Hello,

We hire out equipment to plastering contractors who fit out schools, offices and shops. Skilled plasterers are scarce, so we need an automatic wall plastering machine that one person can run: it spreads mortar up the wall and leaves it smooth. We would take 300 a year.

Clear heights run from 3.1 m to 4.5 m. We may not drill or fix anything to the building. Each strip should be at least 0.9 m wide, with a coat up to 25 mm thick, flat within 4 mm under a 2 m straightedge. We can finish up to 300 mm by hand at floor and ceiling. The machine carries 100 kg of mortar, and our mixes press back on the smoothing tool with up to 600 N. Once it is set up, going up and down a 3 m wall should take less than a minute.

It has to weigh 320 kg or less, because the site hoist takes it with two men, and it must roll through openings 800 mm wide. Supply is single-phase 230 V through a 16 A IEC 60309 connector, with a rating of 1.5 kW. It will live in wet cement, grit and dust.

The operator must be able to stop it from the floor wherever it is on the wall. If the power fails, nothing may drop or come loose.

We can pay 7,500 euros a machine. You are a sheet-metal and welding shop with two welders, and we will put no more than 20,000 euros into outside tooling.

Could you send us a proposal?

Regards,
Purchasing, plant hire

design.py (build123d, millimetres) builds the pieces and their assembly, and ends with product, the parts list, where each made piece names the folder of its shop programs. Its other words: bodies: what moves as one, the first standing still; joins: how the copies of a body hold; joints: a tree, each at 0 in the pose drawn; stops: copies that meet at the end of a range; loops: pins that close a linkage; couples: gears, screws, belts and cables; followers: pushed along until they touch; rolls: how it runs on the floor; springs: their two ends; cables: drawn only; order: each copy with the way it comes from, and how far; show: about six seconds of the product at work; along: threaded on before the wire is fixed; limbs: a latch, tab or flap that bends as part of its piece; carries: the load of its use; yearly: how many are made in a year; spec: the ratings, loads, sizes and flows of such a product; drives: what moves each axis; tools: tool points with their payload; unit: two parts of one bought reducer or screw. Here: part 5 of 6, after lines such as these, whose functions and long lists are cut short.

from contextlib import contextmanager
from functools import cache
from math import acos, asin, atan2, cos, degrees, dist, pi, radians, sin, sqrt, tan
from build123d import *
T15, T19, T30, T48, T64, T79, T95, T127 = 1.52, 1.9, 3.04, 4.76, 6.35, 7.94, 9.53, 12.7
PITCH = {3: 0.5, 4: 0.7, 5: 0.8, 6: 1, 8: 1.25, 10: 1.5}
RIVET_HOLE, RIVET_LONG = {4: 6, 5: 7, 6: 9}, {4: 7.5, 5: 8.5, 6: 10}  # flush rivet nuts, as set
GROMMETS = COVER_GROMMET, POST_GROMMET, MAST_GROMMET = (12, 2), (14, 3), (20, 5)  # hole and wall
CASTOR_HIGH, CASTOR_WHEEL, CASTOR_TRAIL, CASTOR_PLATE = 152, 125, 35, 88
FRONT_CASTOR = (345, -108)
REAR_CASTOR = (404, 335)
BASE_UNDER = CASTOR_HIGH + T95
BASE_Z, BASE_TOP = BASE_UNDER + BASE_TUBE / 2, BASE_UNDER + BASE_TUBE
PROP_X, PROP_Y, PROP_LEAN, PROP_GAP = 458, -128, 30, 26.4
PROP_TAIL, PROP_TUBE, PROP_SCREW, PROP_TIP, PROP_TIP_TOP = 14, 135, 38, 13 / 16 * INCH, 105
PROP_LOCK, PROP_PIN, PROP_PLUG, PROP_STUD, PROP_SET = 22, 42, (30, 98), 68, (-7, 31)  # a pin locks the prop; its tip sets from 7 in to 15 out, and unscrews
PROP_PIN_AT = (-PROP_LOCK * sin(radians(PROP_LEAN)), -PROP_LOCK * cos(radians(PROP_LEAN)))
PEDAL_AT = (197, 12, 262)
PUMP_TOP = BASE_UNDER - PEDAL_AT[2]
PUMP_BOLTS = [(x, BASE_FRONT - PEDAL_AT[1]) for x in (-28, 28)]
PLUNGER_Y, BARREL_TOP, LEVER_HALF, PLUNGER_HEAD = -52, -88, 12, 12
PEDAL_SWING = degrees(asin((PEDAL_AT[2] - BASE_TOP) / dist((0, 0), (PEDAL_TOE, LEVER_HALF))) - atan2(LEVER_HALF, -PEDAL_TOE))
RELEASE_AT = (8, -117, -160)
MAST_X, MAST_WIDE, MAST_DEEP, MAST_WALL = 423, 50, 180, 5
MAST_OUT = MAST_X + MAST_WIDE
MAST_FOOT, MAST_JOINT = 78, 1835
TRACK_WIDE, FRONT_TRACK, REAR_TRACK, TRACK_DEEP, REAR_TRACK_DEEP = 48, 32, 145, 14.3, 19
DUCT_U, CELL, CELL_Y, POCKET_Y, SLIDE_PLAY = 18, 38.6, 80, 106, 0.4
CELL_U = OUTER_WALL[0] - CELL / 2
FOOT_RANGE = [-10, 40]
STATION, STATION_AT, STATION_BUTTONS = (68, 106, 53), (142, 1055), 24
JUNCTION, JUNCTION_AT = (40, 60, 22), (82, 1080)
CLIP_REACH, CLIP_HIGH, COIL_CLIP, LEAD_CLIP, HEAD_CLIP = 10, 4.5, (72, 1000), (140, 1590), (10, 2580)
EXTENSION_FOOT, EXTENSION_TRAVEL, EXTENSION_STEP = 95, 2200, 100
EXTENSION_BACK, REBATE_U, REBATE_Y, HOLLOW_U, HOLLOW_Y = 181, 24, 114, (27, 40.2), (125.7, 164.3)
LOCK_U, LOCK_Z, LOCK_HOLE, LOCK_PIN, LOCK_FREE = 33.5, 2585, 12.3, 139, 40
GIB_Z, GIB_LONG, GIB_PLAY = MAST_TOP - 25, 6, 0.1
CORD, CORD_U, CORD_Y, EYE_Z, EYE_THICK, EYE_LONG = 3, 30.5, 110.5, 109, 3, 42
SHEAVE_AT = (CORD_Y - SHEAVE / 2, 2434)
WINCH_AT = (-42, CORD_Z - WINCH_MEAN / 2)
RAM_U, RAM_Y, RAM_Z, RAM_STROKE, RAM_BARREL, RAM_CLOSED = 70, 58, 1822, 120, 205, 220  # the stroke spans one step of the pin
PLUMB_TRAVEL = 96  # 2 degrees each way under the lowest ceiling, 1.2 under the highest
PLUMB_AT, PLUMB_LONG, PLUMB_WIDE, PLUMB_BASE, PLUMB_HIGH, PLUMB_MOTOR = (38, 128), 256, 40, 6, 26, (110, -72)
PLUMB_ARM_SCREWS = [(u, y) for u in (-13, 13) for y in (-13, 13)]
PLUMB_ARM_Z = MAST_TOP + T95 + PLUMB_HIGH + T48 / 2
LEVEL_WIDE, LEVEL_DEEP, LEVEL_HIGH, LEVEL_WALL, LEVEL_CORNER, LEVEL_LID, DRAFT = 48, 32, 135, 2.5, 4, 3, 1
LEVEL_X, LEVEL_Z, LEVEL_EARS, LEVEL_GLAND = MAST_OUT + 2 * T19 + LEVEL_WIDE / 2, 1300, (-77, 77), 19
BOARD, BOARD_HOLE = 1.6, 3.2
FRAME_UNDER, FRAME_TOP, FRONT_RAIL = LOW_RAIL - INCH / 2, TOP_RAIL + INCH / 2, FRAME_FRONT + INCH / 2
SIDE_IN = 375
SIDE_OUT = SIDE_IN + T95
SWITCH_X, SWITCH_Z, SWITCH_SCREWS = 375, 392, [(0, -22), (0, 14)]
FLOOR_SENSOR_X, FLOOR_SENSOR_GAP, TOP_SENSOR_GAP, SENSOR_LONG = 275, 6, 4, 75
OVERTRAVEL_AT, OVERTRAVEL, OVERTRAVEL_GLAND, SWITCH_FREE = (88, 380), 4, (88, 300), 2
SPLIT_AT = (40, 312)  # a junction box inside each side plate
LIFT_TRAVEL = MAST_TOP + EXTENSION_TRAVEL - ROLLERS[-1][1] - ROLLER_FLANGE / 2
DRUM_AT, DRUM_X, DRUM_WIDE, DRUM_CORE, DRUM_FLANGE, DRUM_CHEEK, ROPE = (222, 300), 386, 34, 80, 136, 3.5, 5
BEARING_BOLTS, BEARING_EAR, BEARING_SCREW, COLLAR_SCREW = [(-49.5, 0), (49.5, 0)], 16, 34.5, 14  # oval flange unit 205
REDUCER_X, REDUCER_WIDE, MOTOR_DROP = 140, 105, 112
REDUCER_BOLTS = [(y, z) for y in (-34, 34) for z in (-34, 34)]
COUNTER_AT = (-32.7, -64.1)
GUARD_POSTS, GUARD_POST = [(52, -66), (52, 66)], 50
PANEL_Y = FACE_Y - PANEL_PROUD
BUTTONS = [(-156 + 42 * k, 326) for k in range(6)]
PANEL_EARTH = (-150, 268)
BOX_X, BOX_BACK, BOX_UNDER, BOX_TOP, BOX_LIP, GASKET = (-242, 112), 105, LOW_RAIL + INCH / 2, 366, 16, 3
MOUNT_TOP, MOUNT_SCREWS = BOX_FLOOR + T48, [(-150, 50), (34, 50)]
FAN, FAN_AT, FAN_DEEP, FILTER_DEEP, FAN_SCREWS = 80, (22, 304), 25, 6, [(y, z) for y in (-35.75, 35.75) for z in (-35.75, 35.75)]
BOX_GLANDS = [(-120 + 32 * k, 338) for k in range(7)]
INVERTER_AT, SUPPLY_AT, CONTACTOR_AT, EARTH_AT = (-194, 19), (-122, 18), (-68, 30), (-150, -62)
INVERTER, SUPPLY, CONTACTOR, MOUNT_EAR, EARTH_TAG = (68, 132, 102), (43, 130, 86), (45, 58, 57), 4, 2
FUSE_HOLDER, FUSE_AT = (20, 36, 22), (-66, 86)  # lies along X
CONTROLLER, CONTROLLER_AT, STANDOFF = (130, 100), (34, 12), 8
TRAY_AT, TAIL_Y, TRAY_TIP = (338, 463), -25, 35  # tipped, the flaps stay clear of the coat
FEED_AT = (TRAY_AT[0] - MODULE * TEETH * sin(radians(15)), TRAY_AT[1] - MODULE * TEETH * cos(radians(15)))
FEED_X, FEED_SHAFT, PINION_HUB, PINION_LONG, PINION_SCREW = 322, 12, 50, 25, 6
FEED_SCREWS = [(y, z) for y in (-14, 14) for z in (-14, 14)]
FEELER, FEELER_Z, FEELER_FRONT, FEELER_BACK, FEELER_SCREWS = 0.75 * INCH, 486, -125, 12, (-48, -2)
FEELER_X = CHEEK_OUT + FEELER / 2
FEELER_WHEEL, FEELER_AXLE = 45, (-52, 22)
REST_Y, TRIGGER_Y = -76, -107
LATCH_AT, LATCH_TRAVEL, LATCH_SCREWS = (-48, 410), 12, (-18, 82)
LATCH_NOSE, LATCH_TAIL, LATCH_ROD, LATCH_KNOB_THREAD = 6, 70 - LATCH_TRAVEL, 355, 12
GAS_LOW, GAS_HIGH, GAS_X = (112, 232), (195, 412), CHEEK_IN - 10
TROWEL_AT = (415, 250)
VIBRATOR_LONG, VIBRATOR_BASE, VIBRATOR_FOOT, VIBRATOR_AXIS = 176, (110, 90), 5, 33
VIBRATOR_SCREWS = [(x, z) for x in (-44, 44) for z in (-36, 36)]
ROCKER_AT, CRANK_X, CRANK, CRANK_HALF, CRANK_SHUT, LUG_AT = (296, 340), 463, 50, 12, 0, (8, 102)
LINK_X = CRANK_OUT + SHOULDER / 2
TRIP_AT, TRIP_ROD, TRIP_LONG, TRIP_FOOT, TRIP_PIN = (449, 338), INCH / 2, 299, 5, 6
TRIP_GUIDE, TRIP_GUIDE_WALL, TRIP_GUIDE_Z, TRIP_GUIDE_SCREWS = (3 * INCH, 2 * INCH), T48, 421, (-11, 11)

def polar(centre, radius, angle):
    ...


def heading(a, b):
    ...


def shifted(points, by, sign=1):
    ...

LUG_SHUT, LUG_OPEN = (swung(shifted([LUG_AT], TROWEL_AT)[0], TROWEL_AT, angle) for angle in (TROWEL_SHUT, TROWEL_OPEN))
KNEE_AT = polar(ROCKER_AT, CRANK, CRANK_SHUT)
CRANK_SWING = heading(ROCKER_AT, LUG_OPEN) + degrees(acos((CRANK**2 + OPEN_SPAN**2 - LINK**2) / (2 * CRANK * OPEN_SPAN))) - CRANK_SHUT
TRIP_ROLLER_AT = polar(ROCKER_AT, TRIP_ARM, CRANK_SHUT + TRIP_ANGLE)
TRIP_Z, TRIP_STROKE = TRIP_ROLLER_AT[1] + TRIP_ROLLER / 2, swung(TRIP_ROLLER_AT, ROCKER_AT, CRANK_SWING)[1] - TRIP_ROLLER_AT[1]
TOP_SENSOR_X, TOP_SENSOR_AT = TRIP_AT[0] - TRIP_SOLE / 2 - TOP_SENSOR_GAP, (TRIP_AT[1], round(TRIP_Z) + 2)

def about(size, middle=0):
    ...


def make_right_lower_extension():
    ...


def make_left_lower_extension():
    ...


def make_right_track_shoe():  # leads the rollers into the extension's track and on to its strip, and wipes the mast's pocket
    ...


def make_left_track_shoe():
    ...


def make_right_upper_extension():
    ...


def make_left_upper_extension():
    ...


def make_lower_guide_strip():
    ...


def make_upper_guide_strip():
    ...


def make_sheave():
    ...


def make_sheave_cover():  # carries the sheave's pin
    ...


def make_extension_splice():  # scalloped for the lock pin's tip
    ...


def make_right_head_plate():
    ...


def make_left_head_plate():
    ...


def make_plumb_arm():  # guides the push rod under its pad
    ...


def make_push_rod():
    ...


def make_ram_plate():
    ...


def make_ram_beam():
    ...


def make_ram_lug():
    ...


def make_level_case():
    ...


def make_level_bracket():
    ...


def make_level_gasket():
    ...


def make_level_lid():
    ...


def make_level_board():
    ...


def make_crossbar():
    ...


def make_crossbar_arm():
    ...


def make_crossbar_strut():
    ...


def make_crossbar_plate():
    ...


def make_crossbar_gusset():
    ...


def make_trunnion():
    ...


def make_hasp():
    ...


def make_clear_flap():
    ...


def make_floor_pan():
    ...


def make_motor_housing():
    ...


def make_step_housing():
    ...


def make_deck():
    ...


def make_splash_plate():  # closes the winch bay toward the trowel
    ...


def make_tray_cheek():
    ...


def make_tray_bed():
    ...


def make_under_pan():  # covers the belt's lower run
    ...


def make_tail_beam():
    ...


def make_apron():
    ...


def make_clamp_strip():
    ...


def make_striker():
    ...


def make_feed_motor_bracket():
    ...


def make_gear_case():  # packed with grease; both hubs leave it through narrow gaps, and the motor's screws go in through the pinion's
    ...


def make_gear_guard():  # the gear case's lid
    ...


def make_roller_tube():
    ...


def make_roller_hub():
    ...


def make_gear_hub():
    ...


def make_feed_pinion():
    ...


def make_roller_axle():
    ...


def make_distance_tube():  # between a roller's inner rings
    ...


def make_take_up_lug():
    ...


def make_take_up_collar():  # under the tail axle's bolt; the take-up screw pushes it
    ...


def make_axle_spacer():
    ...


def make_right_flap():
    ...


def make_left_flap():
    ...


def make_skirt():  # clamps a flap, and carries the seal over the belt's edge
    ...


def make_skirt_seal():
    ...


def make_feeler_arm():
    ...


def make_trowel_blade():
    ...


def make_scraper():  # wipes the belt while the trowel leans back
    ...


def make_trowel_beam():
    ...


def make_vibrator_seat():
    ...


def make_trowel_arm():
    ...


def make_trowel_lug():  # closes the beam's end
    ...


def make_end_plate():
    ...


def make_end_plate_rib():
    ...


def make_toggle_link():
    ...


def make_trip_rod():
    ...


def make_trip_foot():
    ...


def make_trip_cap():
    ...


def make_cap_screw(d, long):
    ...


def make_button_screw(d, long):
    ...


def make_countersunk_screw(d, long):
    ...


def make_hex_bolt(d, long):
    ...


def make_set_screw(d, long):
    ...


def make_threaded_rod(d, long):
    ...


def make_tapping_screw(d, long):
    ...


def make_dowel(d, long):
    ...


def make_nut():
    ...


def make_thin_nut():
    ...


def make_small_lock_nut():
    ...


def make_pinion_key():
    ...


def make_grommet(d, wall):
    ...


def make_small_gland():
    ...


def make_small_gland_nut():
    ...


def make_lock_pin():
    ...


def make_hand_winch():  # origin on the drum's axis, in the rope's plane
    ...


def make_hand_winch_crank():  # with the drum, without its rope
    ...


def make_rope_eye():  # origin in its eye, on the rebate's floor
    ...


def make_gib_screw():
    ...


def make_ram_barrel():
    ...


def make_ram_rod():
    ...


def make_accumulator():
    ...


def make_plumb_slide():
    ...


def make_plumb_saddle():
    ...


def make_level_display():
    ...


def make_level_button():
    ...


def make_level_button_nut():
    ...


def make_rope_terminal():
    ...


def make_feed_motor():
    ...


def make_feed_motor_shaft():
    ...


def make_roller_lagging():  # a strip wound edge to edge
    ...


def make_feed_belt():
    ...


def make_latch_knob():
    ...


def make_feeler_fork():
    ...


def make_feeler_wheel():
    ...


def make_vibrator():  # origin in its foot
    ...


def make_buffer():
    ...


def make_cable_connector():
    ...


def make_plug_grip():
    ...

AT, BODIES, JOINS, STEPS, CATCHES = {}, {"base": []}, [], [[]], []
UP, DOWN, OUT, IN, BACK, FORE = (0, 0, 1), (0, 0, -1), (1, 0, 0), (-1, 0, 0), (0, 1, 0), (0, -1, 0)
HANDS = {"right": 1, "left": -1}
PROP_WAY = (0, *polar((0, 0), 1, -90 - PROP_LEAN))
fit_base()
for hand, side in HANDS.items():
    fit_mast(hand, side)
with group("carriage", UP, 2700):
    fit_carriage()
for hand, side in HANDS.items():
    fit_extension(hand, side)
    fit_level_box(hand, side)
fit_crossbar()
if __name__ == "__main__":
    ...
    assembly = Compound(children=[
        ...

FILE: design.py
        *[at * make_plug_grip() for at in AT["Plug grip"]],  # Plug grip
        *[at * make_hasp() for at in AT["Hasp"]],  # Hasp
        *[at * make_clear_flap() for at in AT["Clear flap"]],  # Clear flap
        *[at * make_grommet(12, 2) for at in AT["Grommet 12x2"]],  # Grommet 12x2
        *[at * make_cable_connector() for at in AT["Cable connector"]],  # Cable connector
        *[at * make_floor_pan() for at in AT["Floor pan"]],  # Floor pan
        *[at * make_motor_housing() for at in AT["Motor housing"]],  # Motor housing
        *[at * make_step_housing() for at in AT["Step housing"]],  # Step housing
        *[at * make_buffer() for at in AT["Buffer"]],  # Buffer
        *[at * make_deck() for at in AT["Deck"]],  # Deck
        *[at * make_cap_screw(8, 8) for at in AT["Cap screw M8x8"]],  # Cap screw M8x8
        *[at * make_tray_bed() for at in AT["Tray bed"]],  # Tray bed
        *[at * make_tray_cheek() for at in AT["Tray cheek"]],  # Tray cheek
        *[at * make_tail_beam() for at in AT["Tail beam"]],  # Tail beam
        *[at * make_striker() for at in AT["Striker"]],  # Striker
        *[at * make_feed_motor_bracket() for at in AT["Feed motor bracket"]],  # Feed motor bracket
        *[at * make_take_up_lug() for at in AT["Take up lug"]],  # Take up lug
        *[at * make_roller_tube() for at in AT["Roller tube"]],  # Roller tube
        *[at * make_roller_hub() for at in AT["Roller hub"]],  # Roller hub
        *[at * make_roller_lagging() for at in AT["Roller lagging"]],  # Roller lagging
        *[at * make_distance_tube() for at in AT["Distance tube"]],  # Distance tube
        *[at * make_roller_axle() for at in AT["Roller axle"]],  # Roller axle
        *[at * make_axle_spacer() for at in AT["Axle spacer"]],  # Axle spacer
        *[at * make_take_up_collar() for at in AT["Take up collar"]],  # Take up collar
        *[at * make_hex_bolt(8, 30) for at in AT["Hex bolt M8x30"]],  # Hex bolt M8x30
        *[at * make_set_screw(6, 40) for at in AT["Set screw M6x40"]],  # Set screw M6x40
        *[at * make_gear_hub() for at in AT["Gear hub"]],  # Gear hub
        *[at * make_dowel(6, 10) for at in AT["Dowel 6x10"]],  # Dowel 6x10
        *[at * make_gear_case() for at in AT["Gear case"]],  # Gear case
        *[at * make_feed_belt() for at in AT["Feed belt"]],  # Feed belt
        *[at * make_feed_motor() for at in AT["Feed motor"]],  # Feed motor
        *[at * make_feed_motor_shaft() for at in AT["Feed motor shaft"]],  # Feed motor shaft
        *[at * make_button_screw(5, 16) for at in AT["Button screw M5x16"]],  # Button screw M5x16
        *[at * make_pinion_key() for at in AT["Pinion key"]],  # Pinion key
        *[at * make_feed_pinion() for at in AT["Feed pinion"]],  # Feed pinion
        *[at * make_set_screw(5, 6) for at in AT["Set screw M5x6"]],  # Set screw M5x6
        *[at * make_gear_guard() for at in AT["Gear guard"]],  # Gear guard
        *[at * make_tapping_screw(2.9, 13) for at in AT["Tapping screw 2.9x13"]],  # Tapping screw 2.9x13
        *[at * make_under_pan() for at in AT["Under pan"]],  # Under pan
        *[at * make_apron() for at in AT["Apron"]],  # Apron
        *[at * make_clamp_strip() for at in AT["Clamp strip"]],  # Clamp strip
        *[at * make_right_flap() for at in AT["Right flap"]],  # Right flap
        *[at * make_skirt() for at in AT["Skirt"]],  # Skirt
        *[at * make_skirt_seal() for at in AT["Skirt seal"]],  # Skirt seal
        *[at * make_left_flap() for at in AT["Left flap"]],  # Left flap
        *[at * make_cap_screw(8, 12) for at in AT["Cap screw M8x12"]],  # Cap screw M8x12
        *[at * make_nut() for at in AT["Nut"]],  # Nut
        *[at * make_feeler_arm() for at in AT["Feeler arm"]],  # Feeler arm
        *[at * make_cap_screw(5, 25) for at in AT["Cap screw M5x25"]],  # Cap screw M5x25
        *[at * make_threaded_rod(8, 100) for at in AT["Threaded rod M8x100"]],  # Threaded rod M8x100
        *[at * make_thin_nut() for at in AT["Thin nut"]],  # Thin nut
        *[at * make_hex_bolt(6, 45) for at in AT["Hex bolt M6x45"]],  # Hex bolt M6x45
        *[at * make_feeler_fork() for at in AT["Feeler fork"]],  # Feeler fork
        *[at * make_feeler_wheel() for at in AT["Feeler wheel"]],  # Feeler wheel
        *[at * make_trunnion() for at in AT["Trunnion"]],  # Trunnion
        *[at * make_cap_screw(8, 45) for at in AT["Cap screw M8x45"]],  # Cap screw M8x45
        *[at * make_threaded_rod(5, 355) for at in AT["Threaded rod M5x355"]],  # Threaded rod M5x355
        *[at * make_latch_knob() for at in AT["Latch knob"]],  # Latch knob
        *[at * make_splash_plate() for at in AT["Splash plate"]],  # Splash plate
        *[at * make_trowel_beam() for at in AT["Trowel beam"]],  # Trowel beam
        *[at * make_trowel_arm() for at in AT["Trowel arm"]],  # Trowel arm
        *[at * make_trowel_lug() for at in AT["Trowel lug"]],  # Trowel lug
        *[at * make_vibrator_seat() for at in AT["Vibrator seat"]],  # Vibrator seat
        *[at * make_trowel_blade() for at in AT["Trowel blade"]],  # Trowel blade
        *[at * make_countersunk_screw(5, 16) for at in AT["Countersunk screw M5x16"]],  # Countersunk screw M5x16
        *[at * make_end_plate() for at in AT["End plate"]],  # End plate
        *[at * make_end_plate_rib() for at in AT["End plate rib"]],  # End plate rib
        *[at * make_small_lock_nut() for at in AT["Small lock nut"]],  # Small lock nut
        *[at * make_scraper() for at in AT["Scraper"]],  # Scraper
        *[at * make_vibrator() for at in AT["Vibrator"]],  # Vibrator
        *[at * make_cap_screw(6, 12) for at in AT["Cap screw M6x12"]],  # Cap screw M6x12
        *[at * make_cap_screw(8, 40) for at in AT["Cap screw M8x40"]],  # Cap screw M8x40
        *[at * make_toggle_link() for at in AT["Toggle link"]],  # Toggle link
        *[at * make_trip_foot() for at in AT["Trip foot"]],  # Trip foot
        *[at * make_trip_rod() for at in AT["Trip rod"]],  # Trip rod
        *[at * make_trip_cap() for at in AT["Trip cap"]],  # Trip cap
        *[at * make_dowel(3, 16) for at in AT["Dowel 3x16"]],  # Dowel 3x16
        *[at * make_extension_splice() for at in AT["Extension splice"]],  # Extension splice
        *[at * make_right_lower_extension() for at in AT["Right lower extension"]],  # Right lower extension
        *[at * make_lower_guide_strip() for at in AT["Lower guide strip"]],  # Lower guide strip
        *[at * make_countersunk_screw(5, 25) for at in AT["Countersunk screw M5x25"]],  # Countersunk screw M5x25
        *[at * make_right_upper_extension() for at in AT["Right upper extension"]],  # Right upper extension
        *[at * make_upper_guide_strip() for at in AT["Upper guide strip"]],  # Upper guide strip
        *[at * make_right_track_shoe() for at in AT["Right track shoe"]],  # Right track shoe
        *[at * make_rope_eye() for at in AT["Rope eye"]],  # Rope eye
        *[at * make_right_head_plate() for at in AT["Right head plate"]],  # Right head plate
        *[at * make_gib_screw() for at in AT["Gib screw"]],  # Gib screw
        *[at * make_lock_pin() for at in AT["Lock pin"]],  # Lock pin
        *[at * make_sheave() for at in AT["Sheave"]],  # Sheave
        *[at * make_sheave_cover() for at in AT["Sheave cover"]],  # Sheave cover
        *[at * make_dowel(8, 55) for at in AT["Dowel 8x55"]],  # Dowel 8x55
        *[at * make_hand_winch() for at in AT["Hand winch"]],  # Hand winch
        *[at * make_hand_winch_crank() for at in AT["Hand winch crank"]],  # Hand winch crank
        *[at * make_rope_terminal() for at in AT["Rope terminal"]],  # Rope terminal
        *[at * make_plumb_slide() for at in AT["Plumb slide"]],  # Plumb slide
        *[at * make_plumb_saddle() for at in AT["Plumb saddle"]],  # Plumb saddle
        *[at * make_plumb_arm() for at in AT["Plumb arm"]],  # Plumb arm
        *[at * make_ram_plate() for at in AT["Ram plate"]],  # Ram plate
        *[at * make_ram_beam() for at in AT["Ram beam"]],  # Ram beam
        *[at * make_ram_lug() for at in AT["Ram lug"]],  # Ram lug
        *[at * make_ram_barrel() for at in AT["Ram barrel"]],  # Ram barrel
        *[at * make_ram_rod() for at in AT["Ram rod"]],  # Ram rod
        *[at * make_dowel(8, 28) for at in AT["Dowel 8x28"]],  # Dowel 8x28
        *[at * make_cap_screw(8, 20) for at in AT["Cap screw M8x20"]],  # Cap screw M8x20
        *[at * make_accumulator() for at in AT["Accumulator"]],  # Accumulator
        *[at * make_push_rod() for at in AT["Push rod"]],  # Push rod
        *[at * make_set_screw(10, 25) for at in AT["Set screw M10x25"]],  # Set screw M10x25
        *[at * make_level_bracket() for at in AT["Level bracket"]],  # Level bracket
        *[at * make_level_case() for at in AT["Level case"]],  # Level case
        *[at * make_small_gland() for at in AT["Small gland"]],  # Small gland
        *[at * make_small_gland_nut() for at in AT["Small gland nut"]],  # Small gland nut
        *[at * make_level_board() for at in AT["Level board"]],  # Level board
        *[at * make_tapping_screw(2.9, 9.5) for at in AT["Tapping screw 2.9x9.5"]],  # Tapping screw 2.9x9.5
        *[at * make_level_gasket() for at in AT["Level gasket"]],  # Level gasket
        *[at * make_level_lid() for at in AT["Level lid"]],  # Level lid
        *[at * make_level_display() for at in AT["Level display"]],  # Level display
        *[at * make_level_button() for at in AT["Level button"]],  # Level button
        *[at * make_level_button_nut() for at in AT["Level button nut"]],  # Level button nut
        *[at * make_left_lower_extension() for at in AT["Left lower extension"]],  # Left lower extension
        *[at * make_left_upper_extension() for at in AT["Left upper extension"]],  # Left upper extension
        *[at * make_left_track_shoe() for at in AT["Left track shoe"]],  # Left track shoe
        *[at * make_left_head_plate() for at in AT["Left head plate"]],  # Left head plate
        *[at * make_crossbar() for at in AT["Crossbar"]],  # Crossbar
        *[at * make_crossbar_arm() for at in AT["Crossbar arm"]],  # Crossbar arm
        *[at * make_crossbar_plate() for at in AT["Crossbar plate"]],  # Crossbar plate
        *[at * make_crossbar_strut() for at in AT["Crossbar strut"]],  # Crossbar strut
        *[at * make_crossbar_gusset() for at in AT["Crossbar gusset"]],  # Crossbar gusset
    ])


# ---------------------------------------------------------------- Parts list

STEEL, SHEET, STAINLESS, FREE_CUTTING = "mild steel S235", "steel DC01", "stainless steel 304", "free-cutting steel 11SMnPb30"
RED, DARK, GREY, ZINC, WHITE = "#c4202f paint", "#343a40 paint", "#a4a7aa paint", "zinc steel", "#ecece8 plastic"
MADE = [
    (STEEL, DARK, "Front tube, Rear tube, Side tube, Castor block, Castor seat, Mast key, Prop lug, Pedal lever, Pedal tread, Crush tube, Gauge hanger, Ram plate, Ram beam, Ram lug, End plate, End plate rib"),
    (STEEL, GREY, "Side plate, Right corner post, Left corner post, Post cap, Top rail, Long sill, Short sill, Well wall, Cross rail, Reducer plate, Gas spring lug"),
    (STEEL, RED, "Trowel beam, Trowel arm, Trowel lug, Vibrator seat"),
    (STEEL, ZINC, "Prop, Prop plug, Post plug, Sheave cover, Nut bar, Sole plate, Right head plate, Left head plate, Plumb arm, Crossbar, Crossbar arm, Crossbar strut, Crossbar plate, Crossbar gusset, Roller tube, Roller hub, "
                  "Mounting plate, Distance tube, Rocker spacer, Toggle link, Trip guide"),
    ("structural steel S355", ZINC, "Extension splice, Crank"),
    (STEEL, "blackened steel", "Trip rod"),
    ("steel C45", ZINC, "Gear hub"),
    ("steel C45", "chrome", "Push rod"),
    ("steel C45", "blackened steel", "Drum shaft, Drum, Roller axle, Rocker shaft, Feed pinion"),
    (FREE_CUTTING, ZINC, "Trunnion, Roller stud, Axle spacer, Stop post, Spring post, Spring pin, Take up collar, Trip foot, Trip spacer"),
    (FREE_CUTTING, "blackened steel", "Prop tip, Pad"),
    (SHEET, RED, "Front cover, Control panel, Floor pan, Motor housing, Step housing, Drum guard, Rope keeper"),
    (SHEET, ZINC, "Electrical box, Box lid, Level bracket"),
    (STAINLESS, "stainless steel", "Lower guide strip, Upper guide strip, Hasp, Deck, Splash plate, Tray cheek, Tray bed, Under pan, Tail beam, Clamp strip, Striker, Feed motor bracket, Take up lug, Gear guard, Skirt, Trowel blade"),
    ("aluminium 6063-T6", "aluminium", "Right lower mast, Left lower mast, Right upper mast, Left upper mast, Right lower extension, Left lower extension, Right upper extension, Left upper extension"),
    ("aluminium 6061-T6", "aluminium", "Mast splice, Track splice, Feeler arm"),
    ("aluminium 5052-H32", "aluminium", "Right cable guard, Left cable guard"),
    ("phosphor bronze", "bronze", "Bush, Middle bush"),
    ("spring steel", "steel", "Pedal spring"),
    ("PA6", WHITE, "Guide roller, Trip cap, Sheave"),
    ("PA12", "black plastic", "Gear case, Right track shoe, Left track shoe"),
    ("ABS", "black plastic", "Level case"),
    ("acrylic", "black plastic", "Level lid"),
    ("PET", "clear", "Clear flap"),
    ("PP", WHITE, "Apron"),
    ("fabric", WHITE, "Right flap, Left flap"),
    ("rubber EPDM", "black rubber", "Pad sole, Scraper, Skirt seal"),
    ("foam", "black rubber", "Box gasket, Panel gasket, Level gasket"),
    ("FR4", "green plastic", "Controller board, Level board"),
]


def thread(male, d, start, end, pitch=None):
    return {"male": male, "d": d, "pitch": pitch or PITCH[d], "from": start, "to": end}


def on_axis(male, d, z0, z1, pitch=None, at=(0, 0)):
    return thread(male, d, [*at, z0], [*at, z1], pitch)


# Each unit as it is ordered, with its parts: (piece, finish, grams, threads ...)
DEVICE_THREAD = on_axis(True, 22, -T19, 6, 1)
BOUGHT = {
    "swivel plate castor 125 x 32, polyurethane, 150 kg": [("Castor plate", ZINC, 330), ("Castor fork", ZINC, 520), ("Castor wheel", "#a9adb8 plastic", 260), ("Castor tyre", "#5c2f3c plastic", 170)],
    "hydraulic foot pump 16 mm, 50 bar, with tank, check and relief valves, and a release valve that springs shut": [
        ("Pump body", DARK, 3600, *[on_axis(False, 8, PUMP_TOP, PUMP_TOP - 18, at=at) for at in PUMP_BOLTS]), ("Pump plunger", "chrome", 170), ("Release lever", ZINC, 70)],
    "tubular screw actuator 24 V 3 A, 4000 N, 6 mm/s, 50 mm stroke, self-locking, with end switches": [("Foot actuator", "black paint", 1500), ("Foot ram", "blackened steel", 500, on_axis(True, 10, 0, -11))],
    "linear actuator, lead screw slide 40 x 256 on a size 15 rail, with worm gearmotor 24 V 1 A, 1000 N, 192 mm stroke, self-locking, with end switches and M12 plug": [
        ("Plumb slide", "aluminium", 1050), ("Plumb saddle", "steel", 170, *[on_axis(False, 5, PLUMB_HIGH, PLUMB_HIGH - 10, at=at) for at in PLUMB_ARM_SCREWS])],
    "spring accumulator 12 cm3, 35 to 50 bar, with hose-burst valve and pressure switch 24 V": [("Accumulator", "black paint", 650)],
    "levelling foot 30, M10 x 80": [("Gauge screw", ZINC, 100, on_axis(True, 10, -18, -92))],
    "hydraulic cylinder 20/16 x 120, spring return, with end-of-stroke reed switch": [("Ram barrel", "aluminium", 560), ("Ram rod", "chrome", 280, on_axis(True, 10, RAM_CLOSED, RAM_CLOSED + 16))],
    "ball-lock pin 12 x 130, hardened stainless steel": [("Lock pin", "stainless steel", 150)],
    "detent pin 8 x 36, stainless steel": [("Prop pin", "stainless steel", 25)],
    "hand winch with automatic load brake, 100 kg, with 3 m of 3 mm wire rope": [("Hand winch", ZINC, 800), ("Hand winch crank", ZINC, 650)],
    "swaged eye terminal for 3 mm rope": [("Rope eye", "stainless steel", 10)],
    "set screw M8 x 6 with a nylon tip": [("Gib screw", "stainless steel", 1.5, on_axis(True, 8, 0.3, GIB_LONG))],
    "control station IP65 with a latching 40 mm emergency stop button, two break contacts 24 V 10 A, and a start button": [
        ("Stop station", "#e08a1e plastic", 190), ("Mushroom button", "red plastic", 50), ("Station button", "#2f7d4a plastic", 30)],
    "cable junction box 40 x 60, IP67, with terminals 24 V 10 A and sealed, strain-relieved entries": [("Junction box", "#b9b9b6 plastic", 55)],
    "two-axis inclinometer sensor, 0.01 degree, temperature-compensated, 24 V, RS-485, IP67": [("Inclinometer", "aluminium", 70)],
    "P-clip 6, rubber-lined": [("Cable clip", ZINC, 3)],
    "cable tie 4.8 x 200": [("Cable tie", WHITE, 1)],
    "ribbed hole plug 11": [("Hole plug", "black plastic", 0.5)],
    "laminated shim 10.5 x 28 x 2, peeled in steps of 0.1": [("Roller shim", "stainless steel", 8)],
    "pull knob 14 x 20, M5": [("Latch knob", "black plastic", 3, on_axis(False, 5, 0, LATCH_KNOB_THREAD))],
    "LED display module, 3 digits, I2C, 3.3 V": [("Level display", "#b01838 plastic", 8)],
    "sealed push button 12 mm, 24 V": [("Level button", "#4fae90 plastic", 5, on_axis(True, 12, 0, -12, 0.75))],
    "panel nut M12 x 0.75": [("Level button nut", ZINC, 1, on_axis(False, 12, 0, 2.5, 0.75))],
    "swaged stud terminal M8 for 5 mm rope": [("Rope terminal", "stainless steel", 35, on_axis(True, 8, 24, -26))],
    "wire rope 5 mm 6 x 19, galvanised, 15 kN, 5.3 m, with a swaged stop": [("Rope coil", "steel", 500)],
    "two-bolt flange bearing 25 mm, sealed": [("Flange bearing", "#3a5a80 paint", 480), ("Flange bearing insert", "steel", 120, thread(False, 6, [17, 0, BEARING_SCREW], [12, 0, BEARING_SCREW]))],
    "parallel-shaft gearbox 50:1, 25 mm hollow shaft, with 1.5 kW 230 V four-pole motor, 20 N m brake 24 V and encoder": [
        ("Reducer case", "#5b7690 paint", 9500, *[thread(False, 8, [0, y, z], [-18, y, z]) for y, z in REDUCER_BOLTS]),
        ("Reducer output", "steel", 2700, thread(False, 6, [COLLAR_SCREW, 20, 0], [COLLAR_SCREW, 12, 0])), ("Reducer countershaft", "steel", 1300),
        ("Lift motor", "#5b7690 paint", 13500), ("Lift rotor", "steel", 5500), ("Lift brake", "blackened steel", 3200), ("Motor cowl", "#5b7690 paint", 900), ("Lift encoder", "black plastic", 120)],
    "DC motor 24 V 80 W with planetary gearbox 52 mm, 19 rpm, 25 N m": [("Feed motor", "black paint", 1700, *[on_axis(False, 5, 0, -12, at=at) for at in FEED_SCREWS]), ("Feed motor shaft", "steel", 50)],
    "conveyor belt 664 x 2, white coated fabric, 890 long, with a pinned lace": [("Feed belt", WHITE, 1450)],
    "self-adhesive rubber lagging strip 50 x 3.2, 2 m": [("Roller lagging", "black rubber", 360)],
    "gas spring 8/18, 300 N, with eyes": [("Gas spring tube", "black paint", 130), ("Gas spring rod", "chrome", 80)],
    "solenoid bolt 24 V 1 A, 12 mm stroke, bevelled, sprung shut": [("Latch", ZINC, 190), ("Latch bolt", "stainless steel", 40, thread(False, 5, [LATCH_TAIL, 0, 0], [LATCH_TAIL - 13, 0, 0]))],
    "rigid castor 45 mm, nylon, M8 stem": [("Feeler fork", ZINC, 85, thread(True, 8, [0, 0, 0], [0, 7, 0])), ("Feeler wheel", "#ebe8d8 plastic", 30)],
    "vibration motor 24 V 50 W, 300 N": [("Vibrator", "aluminium", 1900)],
    "extension spring 1.5 x 13, stainless, free length 95, 1.2 N/mm": [("Toggle spring", "stainless steel", 25)],
    "rubber buffer 20 x 16, M6 stud": [("Buffer", "#d8d8d4 plastic", 14, on_axis(True, 6, 0, -18))],
    "plunger limit switch 24 V, IP65": [("Limit switch", "#4a6288 plastic", 100), ("Limit switch plunger", "stainless steel", 8)],
    "inductive proximity switch M12 x 1, 8 mm, 24 V": [("Proximity switch", "chrome", 35, on_axis(True, 12, 0, -SENSOR_LONG, 1))],
    "sensor lock nut M12 x 1": [("Sensor nut", "chrome", 4, on_axis(False, 12, 0, 4, 1))],
    "cylindrical handle 18 x 40, M6": [("Reset handle", "black plastic", 14, on_axis(False, 6, 0, 14))],
    **{f"steel rivet nut M{d}, flush, knurled": [(f"Rivet nut M{d}x{long}", ZINC, round(d**2 * long / 140, 1), on_axis(False, d, -2, -long))] for d, long in RIVET_LONG.items()},
    "circular connector M16, 8 poles, 5 A, socket and plug": [("Cable connector", "chrome", 35, on_axis(True, 16, 0, -9, 1))],
    "IEC 60309 angled inlet with connector, 16 A 230 V": [("Inlet", WHITE, 130), ("Plug collar", "#1f48b8 plastic", 70), ("Plug grip", WHITE, 70)],
    "residual-current breaker and isolator switch 16 A 30 mA 230 V, in a window housing": [("Breaker", "#9a9596 plastic", 260)],
    "pilot lamp 22 mm, red, 24 V": [("Red lamp", "#f0305a plastic", 25, DEVICE_THREAD)],
    "push button 22 mm, green, 24 V": [("Green button", "#2f7d4a plastic", 40, DEVICE_THREAD)],
    "push button 22 mm, yellow, 24 V": [("Yellow button", "#e09a28 plastic", 40, DEVICE_THREAD)],
    "latching stop button 22 mm, two break contacts 24 V 10 A": [("Stop button", "#701420 plastic", 50, DEVICE_THREAD)],
    "bezel ring M22 x 1": [("Bezel", "chrome", 8, on_axis(False, 22, 0, 8, 1))],
    "inverter 1.5 kW, 230 V single phase in, 7 A out, with brake resistor": [("Inverter", "dark grey plastic", 1300)],
    "power supply 230 V to 24 V 15 A, fused": [("Power supply", "aluminium", 700)],
    "filter fan 80 x 25, 24 V 3 W, 35 m3/h, IP55": [("Fan", "black plastic", 110)],
    "outlet filter 80, IP55": [("Outlet filter", "black plastic", 22)],
    **{f"rubber grommet for a hole of {d} in a wall of {wall}": [(f"Grommet {d}x{wall}", "black rubber", 1)] for d, wall in GROMMETS},
    "mini contactor 20 A, four poles, 24 V coil": [("Contactor", "grey plastic", 300)],
    "covered fuse holder with a 5 x 20 fuse, 1 A slow, 24 V": [("Fuse holder", "black plastic", 15)],
    "earth ring terminal M4 with toothed washer": [("Earth tag", "brass", 2)],
    "ISO 7379 shoulder screw 8 x 20, M6": [("Shoulder screw 8x20", "blackened steel", 15, on_axis(True, 6, 0, -11))],
    "ISO 7379 shoulder screw 8 x 10, M6": [("Shoulder screw 8x10", "blackened steel", 10, on_axis(True, 6, 0, -11))],
    "ISO 7093 wide washer M6": [("Wide washer", ZINC, 3)],
    "DIN 6885 key A 4 x 4 x 20": [("Pinion key", "steel", 2)],
    "DIN 6885 key A 8 x 7 x 28": [("Drum key", "steel", 12)],
    "DIN 6885 key A 8 x 7 x 70": [("Reducer key", "steel", 30)],
    "gland lock nut M16 x 1.5": [("Large gland nut", "grey plastic", 2, on_axis(False, 16, 0, 4, 1.5))],
    "gland lock nut M12 x 1.5": [("Small gland nut", "grey plastic", 1, on_axis(False, 12, 0, 4, 1.5))],
    "hexagon pillar M6 x 50, male and female": [("Guard pillar", ZINC, 32, on_axis(True, 6, 0, -7.5), on_axis(False, 6, GUARD_POST, GUARD_POST - 12))],
    "hexagon pillar M3 x 8, male and female": [("Board pillar", "brass", 2, on_axis(True, 3, 0, -4), on_axis(False, 3, STANDOFF, STANDOFF - 6))],
}
STANDARD = {"Nut": "ISO4032 M8", "Small nut": "ISO4032 M4", "Large nut": "ISO4032 M10", "Thin nut": "ISO4035 M6", "Lock nut": "ISO7040 M8", "Small lock nut": "ISO7040 M5",
            "Bearing inner ring": "BEARING 6202", "Bearing outer ring": "BEARING 6202", "Trip roller inner ring": "BEARING 608", "Trip roller outer ring": "BEARING 608",
            "Large washer": "ISO7089 M10", "Large gland": "GLAND M16", "Small gland": "GLAND M12"}
FASTENERS = {"Cap screw": "ISO4762", "Button screw": "ISO7380", "Countersunk screw": "ISO10642", "Hex bolt": "ISO4017", "Set screw": "ISO4026", "Threaded rod": "ROD", "Tapping screw": "TAPPING", "Dowel": "ISO2338"}

PIECES = {name: {"folder": name.lower().replace(" ", "_"), "material": material, "finish": finish} for material, finish, names in MADE for name in names.split(", ")}
PIECES |= {name: {"bought": unit, "finish": finish, "grams": grams, "threads": threads} for unit, parts in BOUGHT.items() for name, finish, grams, *threads in parts}
PIECES |= {name: {"bought": standard} for name, standard in STANDARD.items()}
PIECES |= {name: {"bought": f"{FASTENERS[kind]} {size}", "finish": ZINC} for name in AT for kind, _, size in [name.rpartition(" ")] if kind in FASTENERS}
PIECES["Feed belt"]["material"] = "fabric"
for name in ["Buffer", "Roller lagging", *[f"Grommet {d}x{wall}" for d, wall in GROMMETS]]:
    PIECES[name]["material"] = "rubber"
PIECES["Clear flap"]["flexible"] = True
PIECES["Prop plug"]["threads"] = [on_axis(False, 10, -PROP_PLUG[1], -PROP_SCREW - 19)]
PIECES["Feeler arm"]["threads"] = [on_axis(False, 8, *about(FEELER), at=(0, REST_Y))]


# ---------------------------------------------------------------- Motion

def joint(kind, name, on, moves, at, axis, travel=None, **more):
    return {"name": name, "type": kind, "on": on, "moves": moves, "at": at, "axis": axis, **({"range": travel} if travel else {}), **more}


def stop(name, at, *between):
    return {"joint": name, "at": at, "between": between}


CASTORS = [(side * x, y) for x, y in (FRONT_CASTOR, REAR_CASTOR) for side in (1, -1)]
PLUNGER_AT = (PEDAL_AT[0], PEDAL_AT[1] + PLUNGER_Y)

JOINTS = [
    joint("slide", "lift", "base", "carriage", (0, FRONT_TRACK, DRUM_AT[1]), UP, [0, LIFT_TRAVEL], after={f"{hand} extension": EXTENSION_TRAVEL for hand in HANDS}),
    joint("hinge", "drum", "carriage", "drum", (0, *DRUM_AT), OUT),
    joint("hinge", "countershaft", "carriage", "countershaft", (REDUCER_X - 50, *shifted([COUNTER_AT], DRUM_AT)[0]), OUT),
    joint("hinge", "lift rotor", "carriage", "rotor", (0, DRUM_AT[0], DRUM_AT[1] - MOTOR_DROP), OUT),
    joint("slide", "latch", "carriage", "latch bolt", (40, *LATCH_AT), OUT, [0, LATCH_TRAVEL]),
    joint("hinge", "tray", "carriage", "tray", (0, *TRAY_AT), IN, [0, TRAY_TIP], after={"latch": LATCH_TRAVEL}, holds_by=["Latch bolt-1", "Striker-1"]),
    joint("hinge", "feed", "tray", "feed pinion", (FEED_X, *FEED_AT), OUT),
    joint("hinge", "head roller", "tray", "head roller", (0, *TRAY_AT), OUT),
    joint("hinge", "tail roller", "tray", "tail roller", (0, TAIL_Y, TRAY_AT[1]), OUT),
    joint("hinge", "toggle", "carriage", "crank", (0, *ROCKER_AT), OUT, [0, CRANK_SWING]),
    joint("hinge", "trowel", "carriage", "trowel", (0, *TROWEL_AT), OUT),
    joint("slide", "trip rod", "carriage", "trip rod", (*TRIP_AT, TRIP_GUIDE_Z), UP, [0, TRIP_STROKE + 0.5]),
    joint("hinge", "trip roller", "crank", "trip roller", (TRIP_AT[0], *TRIP_ROLLER_AT), OUT),
    joint("slide", "overtravel switch", "carriage", "overtravel plunger", (SIDE_OUT + 12, OVERTRAVEL_AT[0], OVERTRAVEL_AT[1] + 35), UP, [-OVERTRAVEL - 0.5, 0]),
    joint("hinge", "pedal", "base", "pedal", PEDAL_AT, OUT, [0, PEDAL_SWING]),
    joint("slide", "plunger", "base", "plunger", (*PLUNGER_AT, BASE_UNDER), DOWN, [0, 32]),
    joint("hinge", "release", "base", "release", tuple(Vector(PEDAL_AT) + Vector(RELEASE_AT)), BACK, [0, 90], holds_by=["Pump body-1", "Release lever-1"]),
    *[joint("hinge", f"swivel {n}", "base", f"fork {n}", (x, y, 140), UP) for n, (x, y) in enumerate(CASTORS, 1)],
    *[joint("hinge", f"wheel {n}", f"fork {n}", f"wheel {n}", (x, y - CASTOR_TRAIL, CASTOR_WHEEL / 2), OUT) for n, (x, y) in enumerate(CASTORS, 1)],
    *[joint("hinge", f"roller {n}", "carriage", f"roller {n}", tuple(at.position), OUT) for n, at in enumerate(AT["Guide roller"], 1)],
]
STOPS = [
    stop("lift", 0, "Buffer-1", "Front tube-1"), stop("lift", LIFT_TRAVEL, "Guide roller-7", "Right head plate-1"),
    stop("tray", 0, "Threaded rod M8x100-1", "Deck-1"), stop("tray", TRAY_TIP, "Cap screw M8x12-1", "Cap screw M8x8-1"),
    stop("toggle", 0, "Crank-1", "Stop post-1"), stop("toggle", CRANK_SWING, "Trowel beam-1", "Side plate-1"),
    stop("pedal", 0, "Pedal lever-1", "Pump body-1"), stop("pedal", PEDAL_SWING, "Pedal lever-1", "Front tube-1"),
]
LOOPS = []
# Lift: 10.2 N m x 50 x 0.9 on the top layer of rope is 8 kN; 1,430 rpm give 150 mm/s on the mean layer. The inverter holds the pull to 3.5 kN.
# It lifts only while both rams report pressure short of the end of their stroke, so only with both pads on the ceiling; until then the feet go no further than the floor.
# The ceiling is at most 608 over the carriage's zero at the lift's stop, and the trip cap is home at 620, so the rod always trips first.
# The first stroke slows to 40 mm/s once the trip cap is at 2.7 m, and teaches the encoder the ceiling; later ones slow to that 100 mm under it. Against 600 N on the blade the rod needs 740 N at most,
# over 57 mm. The lift gives 1,400 N over its load, and reverses only when the top sensor sees the rod's foot down and the toggle has gone home.
# A stroke starts only while both tray switches report the tray shut. It is unlatched going up, with the trowel leaning and the belt nearly empty, and tips the rest into the wedge.
# The ceiling rolls it down to 10 degrees by the feeler wheels, which lifts the flaps out of the rising trowel's way. It comes down empty and open,
# and is slammed shut before the trowel is leaned for the next load.
DRIVES = [
    {"joint": "lift", "by": ["Lift motor-1", "Lift rotor-1"], "rated": 3500, "peak": 7900, "speed": 150, "brake": True},
    {"joint": "feed", "by": ["Feed motor-1", "Feed motor shaft-1"], "rated": 25, "peak": 38, "speed": 114},
    {"joint": "latch", "by": ["Latch-1", "Latch bolt-1"], "rated": 30, "peak": 45, "speed": 100},
]
for n, (hand, side) in enumerate(HANDS.items(), 1):
    ram, gas = (side * (MAST_X + RAM_U), RAM_Y, RAM_Z), (side * GAS_X, *GAS_LOW)
    JOINTS += [
        joint("hinge", f"{hand} prop", "base", f"{hand} prop", (side * PROP_X, PROP_Y, BASE_Z), IN, [0, 173], after={f"{hand} prop pin": PROP_PIN}, holds_by=[f"Prop pin-{n}", f"Prop-{n}"]),
        joint("slide", f"{hand} prop pin", "base", f"{hand} prop pin", (side * PROP_X, PROP_Y + PROP_PIN_AT[0], BASE_Z + PROP_PIN_AT[1]), (side, 0, 0), [0, PROP_PIN + 5], comes_out=True),
        joint("screw", f"{hand} prop tip", f"{hand} prop", f"{hand} prop tip", (side * PROP_X, PROP_Y, BASE_Z), PROP_WAY, [360 * mm / PITCH[10] for mm in PROP_SET], pitch=PITCH[10],
              after={f"{hand} prop pin": PROP_PIN, f"{hand} prop": 20}, comes_out=True),
        joint("slide", f"{hand} foot", "base", f"{hand} foot", (side * (MAST_X + CELL_U), CELL_Y, MAST_FOOT), DOWN, FOOT_RANGE),
        joint("slide", f"{hand} lock pin", "base", f"{hand} lock pin", (side * (MAST_X + LOCK_U), 0, LOCK_Z), FORE, [0, LOCK_PIN + 5], comes_out=True),
        joint("slide", f"{hand} extension", "base", f"{hand} extension", (side * (MAST_X + LOCK_U), REAR_TRACK, LOCK_Z), UP, [0, EXTENSION_TRAVEL],
              after={f"{hand} lock pin": LOCK_FREE}, holds_by=[f"Lock pin-{n}", f"{hand.capitalize()} upper extension-1"]),
        # 60 N on the crank lift the 24 kg, 150 mm a turn, while the drums pay rope out. The load brake holds wherever it is let go, and takes the weight off the pin.
        joint("hinge", f"{hand} winch", "base", f"{hand} winch", (side * (MAST_X + CORD_U), *WINCH_AT), OUT, holds_by=[f"Hand winch-{n}", f"Hand winch crank-{n}"]),
        joint("hinge", f"{hand} sheave", "base", f"{hand} sheave", (side * (MAST_X + CORD_U), *SHEAVE_AT), OUT),
        joint("slide", f"{hand} plumb", f"{hand} extension", f"{hand} saddle", (side * (MAST_X + PLUMB_AT[0]), PLUMB_AT[1], PLUMB_ARM_Z - 10), BACK, [-PLUMB_TRAVEL, PLUMB_TRAVEL], after={f"{hand} ram": 15}),
        joint("hinge", f"{hand} ram tilt", f"{hand} extension", f"{hand} ram", ram, OUT),
        joint("slide", f"{hand} ram", f"{hand} ram", f"{hand} push rod", ram, UP, [0, RAM_STROKE]),
        joint("hinge", f"{hand} gas spring swing", "carriage", f"{hand} gas rod", gas, OUT),
        joint("slide", f"{hand} gas spring", f"{hand} gas rod", f"{hand} gas tube", gas, (0, *polar((0, 0), 1, heading(GAS_LOW, GAS_HIGH)))),  # pushes out with 300 N
        joint("slide", f"{hand} tray switch", "carriage", f"{hand} switch plunger", (side * SWITCH_X, TRIGGER_Y, SWITCH_Z + 35), UP, [0, 2]),
        joint("hinge", f"{hand} knee", "crank", f"{hand} link", (side * LINK_X, *KNEE_AT), OUT),
        joint("hinge", f"{hand} feeler", "tray", f"{hand} feeler", (side * FEELER_X, FEELER_FRONT + FEELER_AXLE[0], FEELER_Z + FEELER_AXLE[1]), OUT),
    ]
    STOPS += [
        stop(f"{hand} prop tip", 360 * PROP_SET[0] / PITCH[10], f"Prop tip-{n}", f"Prop plug-{n}"),
        stop(f"{hand} extension", 0, f"{hand.capitalize()} head plate-1", f"{hand.capitalize()} upper mast-1"),
        stop(f"{hand} extension", EXTENSION_TRAVEL, f"Cap screw M6x12-{len(VIBRATOR_SCREWS) + n}", CATCHES[n - 1]),
    ]
    LOOPS += [
        {"between": [f"{hand} gas tube", "tray"], "at": (side * GAS_X, *GAS_HIGH), "axis": OUT},
        {"between": [f"{hand} link", "trowel"], "at": (side * LINK_X, *LUG_SHUT), "axis": OUT},
        {"between": [f"{hand} push rod", f"{hand} saddle"], "type": "slot", "at": (*ram[:2], PLUMB_ARM_Z), "axis": OUT, "along": UP},
    ]
    DRIVES += [
        {"joint": f"{hand} foot", "by": [f"Foot actuator-{n}", f"Foot ram-{n}"], "rated": 4000, "peak": 5300, "speed": 6, "brake": True},
        {"joint": f"{hand} plumb", "by": [f"Plumb slide-{n}", f"Plumb saddle-{n}"], "rated": 1000, "peak": 1300, "speed": 5, "brake": True},
        {"joint": f"{hand} ram", "by": [f"Ram barrel-{n}", f"Ram rod-{n}"], "rated": 1500, "peak": 1570, "speed": 12, "brake": True},  # a foot pumps it, and its brake is a check valve
    ]


# ---------------------------------------------------------------- Ropes, hoses and cables

def cable(d, finish, *way, side=1):
    """A cable through points, each on the body named before it. A point may carry its direction; else it follows its neighbours."""
    through = []
    for item in way:
        if isinstance(item, str):
            body = item.format(hand="right" if side > 0 else "left")
        else:
            through.append([body, (side * item[0], *item[1:3]), item[3:] and (side * item[3][0], *item[3][1:])])
    for k, point in enumerate(through):
        before, here, after = (Vector(through[min(max(n, 0), len(through) - 1)][1]) for n in (k - 1, k, k + 1))
        point[2] = point[2] or tuple(sum((leg.normalized() for leg in (here - before, after - here) if leg.length), Vector()).normalized())
    return {"d": d, "finish": finish, "through": through}


def from_board(k):
    """From the controller's rear terminals out through gland k."""
    x, z = BOX_GLANDS[k]
    return "carriage", (16 * k - 22, 48, TERMINALS, UP), ((x + 16 * k - 22) / 2, 56, z - 16), (x, BOX_BACK - 12, z, BACK), (x, BOX_BACK + 27, z, BACK)


def at_split(y, z, way):
    """An entry of the junction box inside a side plate."""
    return SIDE_IN - JUNCTION[2], SPLIT_AT[0] + y, SPLIT_AT[1] + z, way


def at_junction(y, end, way):
    """An entry in the upper (1) or lower (-1) end of the junction box on a mast."""
    return MAST_OUT + JUNCTION[2] - 8, JUNCTION_AT[0] + y, JUNCTION_AT[1] + end * JUNCTION[1] / 2, way


BLACK, PALE, LIVE, EARTH, LOW = "black rubber", "#b9b9b6 plastic", "#7a4a28 plastic", "#b7c22c plastic", "red plastic"
TERMINALS, BUTTON_BACK = MOUNT_TOP + STANDOFF + BOARD, PANEL_Y + 44
LEVEL_Y = MAST_DEEP - LEVEL_GLAND
LEVEL_IN, LEVEL_OUT = ((LEVEL_X, LEVEL_Y, LEVEL_Z + way * (LEVEL_HIGH / 2 + 24), UP) for way in (-1, 1))
COIL_START = (420, -112, 292)  # inside the crossbar's arms
COIL_LOOP = {"right": (452, -50, 340), "left": (536, -45, 352)}
COIL_HELD, LEAD_HELD = ((MAST_OUT + CLIP_HIGH, y + CLIP_REACH, z, UP) for y, z in (COIL_CLIP, LEAD_CLIP))
HEAD_HELD = (MAST_X + HEAD_CLIP[0] + CLIP_REACH, EXTENSION_BACK + CLIP_HIGH, HEAD_CLIP[1], UP)
HEAD_LEAD = {"right": [(560, 150, 1690), (552, 150, 1770), (562, 150, 1860)], "left": [(532, 150, 1730), (530, 130, 1900)]}
HEAD_COIL = (530, 150, 2040), (490, 215, 2470)
INVERTER_SIDE, SUPPLY_SIDE, CONTACTOR_TOP = INVERTER_AT[0] + INVERTER[0] / 2, SUPPLY_AT[0] + SUPPLY[0] / 2, MOUNT_TOP + CONTACTOR[2]
FUSE_TOP = MOUNT_TOP + FUSE_HOLDER[2]
STOP_CORES = (BOX_GLANDS[2][0], BOX_BACK - 12, BOX_GLANDS[2][1], BACK)
EARTH_TAIL = (EARTH_AT[0], EARTH_AT[1] + 12, MOUNT_TOP + EARTH_TAG)
CABLES = [
    cable(8, PALE, "carriage", (-208, -173, 164, (0, -0.28, -0.96)), "base", (-240, -200, 60), (-232, -228, 6), (-150, -215, 4), (-92, -262, 4), (-20, -420, 4)),  # mains cord
    cable(5, LIVE, "carriage", (-208, PANEL_Y + 18, 300, BACK), (-185, -72, 292), (-130, -72, 284), (-98, -70, 276, OUT)),  # inlet to breaker
    cable(3, EARTH, "carriage", (-200, PANEL_Y + 18, 312, BACK), (-180, -62, 302), (-152, -52, 276), (*EARTH_TAIL, DOWN)),  # earth to the mounting plate
    cable(3, EARTH, "carriage", (*EARTH_TAIL, UP), (-150, -70, 268), (PANEL_EARTH[0], PANEL_Y + T19 + EARTH_TAG, PANEL_EARTH[1] - 12, FORE)),  # and on to the panel
    cable(5, LIVE, "carriage", (-62, PANEL_Y + 54, 278, BACK), (-62, 1, 280, BACK)),  # breaker to contactor
    cable(4, LIVE, "carriage", (-80, PANEL_Y + 54, 282, BACK), (SUPPLY_SIDE, -28, 284, IN)),  # breaker to supply
    cable(5, LIVE, "carriage", (-72, 22, CONTACTOR_TOP, UP), (-100, 22, 342, IN), (INVERTER_SIDE, 22, 342, IN)),  # contactor to inverter
    cable(5, LOW, "carriage", (SUPPLY_SIDE, -18, 296, OUT), (-80, 1, 296, BACK)),  # supply to contactor
    cable(5, LOW, "carriage", (-45.5, 10, 290, OUT), (-22, -8, TERMINALS, DOWN)),  # contactor to controller
    cable(3, PALE, "carriage", (-22, 26, TERMINALS, UP), (-34, 36, 330), (-100, 38, 346), (INVERTER_SIDE, 38, 344, IN)),  # controller to inverter: bus, enable, up limit, fault and brake relay
    cable(3, LOW, "carriage", (SUPPLY_SIDE, 72, 300, OUT), (FUSE_AT[0] - 13, FUSE_AT[1], FUSE_TOP, DOWN)),  # supply to the stop loop's fuse
    cable(2, LOW, "carriage", (FUSE_AT[0] + 13, FUSE_AT[1], FUSE_TOP, UP), (-56, 78, 322), STOP_CORES),  # and on to the mast's stop button, by the left loom
    cable(2, LOW, "carriage", (-76, BUTTON_BACK, 322, BACK), (-52, -10, 350), (-52, 60, 352), STOP_CORES),  # and back from it to the panel's stop button
    cable(3, LOW, "carriage", (-118, BUTTON_BACK, 330, BACK), (-104, -30, 352), (-62, 56, 356), STOP_CORES),  # start button to the mast's, side by side
    cable(2, LOW, "carriage", (-76, BUTTON_BACK, 334, BACK), (-93, -56, 336), (-110, BUTTON_BACK, 334, FORE)),  # stop button to start button
    cable(2, LOW, "carriage", (-114, BUTTON_BACK, 318, BACK), (-98, -54, 314), (-72, -20, 320), (-66, 8, CONTACTOR_TOP, DOWN)),  # start button to coil
    cable(2, LOW, "carriage", (-68, BUTTON_BACK, 334, BACK), (-62, -10, 330), (-56, 8, CONTACTOR_TOP, DOWN)),  # stop button to holding pole
    *[cable(1.6, PALE, "carriage", (x + 4 * pole, BUTTON_BACK, z, BACK), (x + 12, -56, z + pole), *([] if k else [(-90, -52, z + pole)]), (8 * k + 4 + pole, -34, 312), (8 * k + 12 + pole, -28, TERMINALS, DOWN))
      for k, (x, z) in enumerate(BUTTONS) if k not in (1, 2) for pole in (-1, 1)],  # both lamps, level and run
    cable(4, LOW, "carriage", (-122, -47, 304, FORE), (-150, -58, 308), (-215, -58, 316, IN), (-234, -42, 314, BACK), (-234, 10, 305, BACK), (BOX_X[0], *FAN_AT, IN)),  # supply to fan
    cable(8, BLACK, "carriage", (INVERTER_SIDE, 58, 346, OUT), (-124, 78, 346), (-120, BOX_BACK - 8, 338, BACK), (-120, BOX_BACK + 27, 338, BACK), (-135, 160, 304), (-152, 122, 236), (-135, 114, 196), (-95, 114, 188, OUT)),  # lift motor
    cable(5, BLACK, *from_board(1), (-112, 176, 348), (-180, 184, 322), (-205, 190, 270.5, DOWN)),  # brake, with the encoder's pairs
    cable(4, PALE, "carriage", (-112, 176, 348), (-220, 190, 335), (-268, 190, 300), (-268, 190, 270.5, DOWN)),  # encoder
    cable(6, BLACK, *from_board(2), (-80, 162, 368), (-160, 160, 384), (-280, 136, 366), (-312, 70, 338), (JUNCTION[2] - SIDE_IN, *at_split(10, 18, IN)[1:])),  # left loom
    cable(6, BLACK, *from_board(6), (100, 152, 366), (180, 156, 382), (280, 136, 366), (312, 70, 338), at_split(10, 18, OUT)),  # right loom
    cable(4, BLACK, *from_board(3), (-24, 152, 362), (-16, 128, 386), (40, 20, 394), (50, LATCH_AT[0] + 13, LATCH_AT[1], FORE)),  # latch
    cable(6, PALE, *from_board(4), (8, 180, 356), (14, 245, 384), (70, 300, 380), "trowel", (122, 345, 350), (VIBRATOR_LONG / 2, 375.5, 343, IN)),  # vibrator
    cable(6, BLACK, *from_board(5), (44, 156, 366), (64, 215, 386), (92, 285, 394), "tray", (115, 326, 406), (FEED_X - 175, *FEED_AT, OUT)),  # feed motor
    cable(4, BLACK, "carriage", (TOP_SENSOR_X - SENSOR_LONG, *TOP_SENSOR_AT, IN), (340, 322, 298), (336, 284, 262), (305, 200, 262), (310, 90, 300), at_split(10, 0, OUT)),  # top sensor
    cable(4, PALE, "carriage", (SIDE_OUT + 12, OVERTRAVEL_AT[0], OVERTRAVEL_AT[1] - 41, DOWN), (SIDE_OUT + 14, OVERTRAVEL_AT[0], OVERTRAVEL_GLAND[1] + 14, DOWN), (SIDE_OUT, *OVERTRAVEL_GLAND, IN),
          (SIDE_IN - 28, *OVERTRAVEL_GLAND, IN), (328, 69, 297, FORE), at_split(10, -18, OUT)),  # overtravel switch
    cable(4, BLACK, "carriage", (FLOOR_SENSOR_X, FRONT_RAIL, BASE_TOP + FLOOR_SENSOR_GAP + SENSOR_LONG, UP), (282, -58, 312), (318, 18, 330), at_split(-10, 18, OUT)),  # floor sensor
    cable(5, BLACK, "base", at_junction(13, -1, DOWN), (489, 98, 1000, DOWN), (492, 113, 978, BACK), (495, STATION_AT[0] - 12, STATION_AT[1] - STATION[1] / 2, UP), side=-1),  # stop station
]
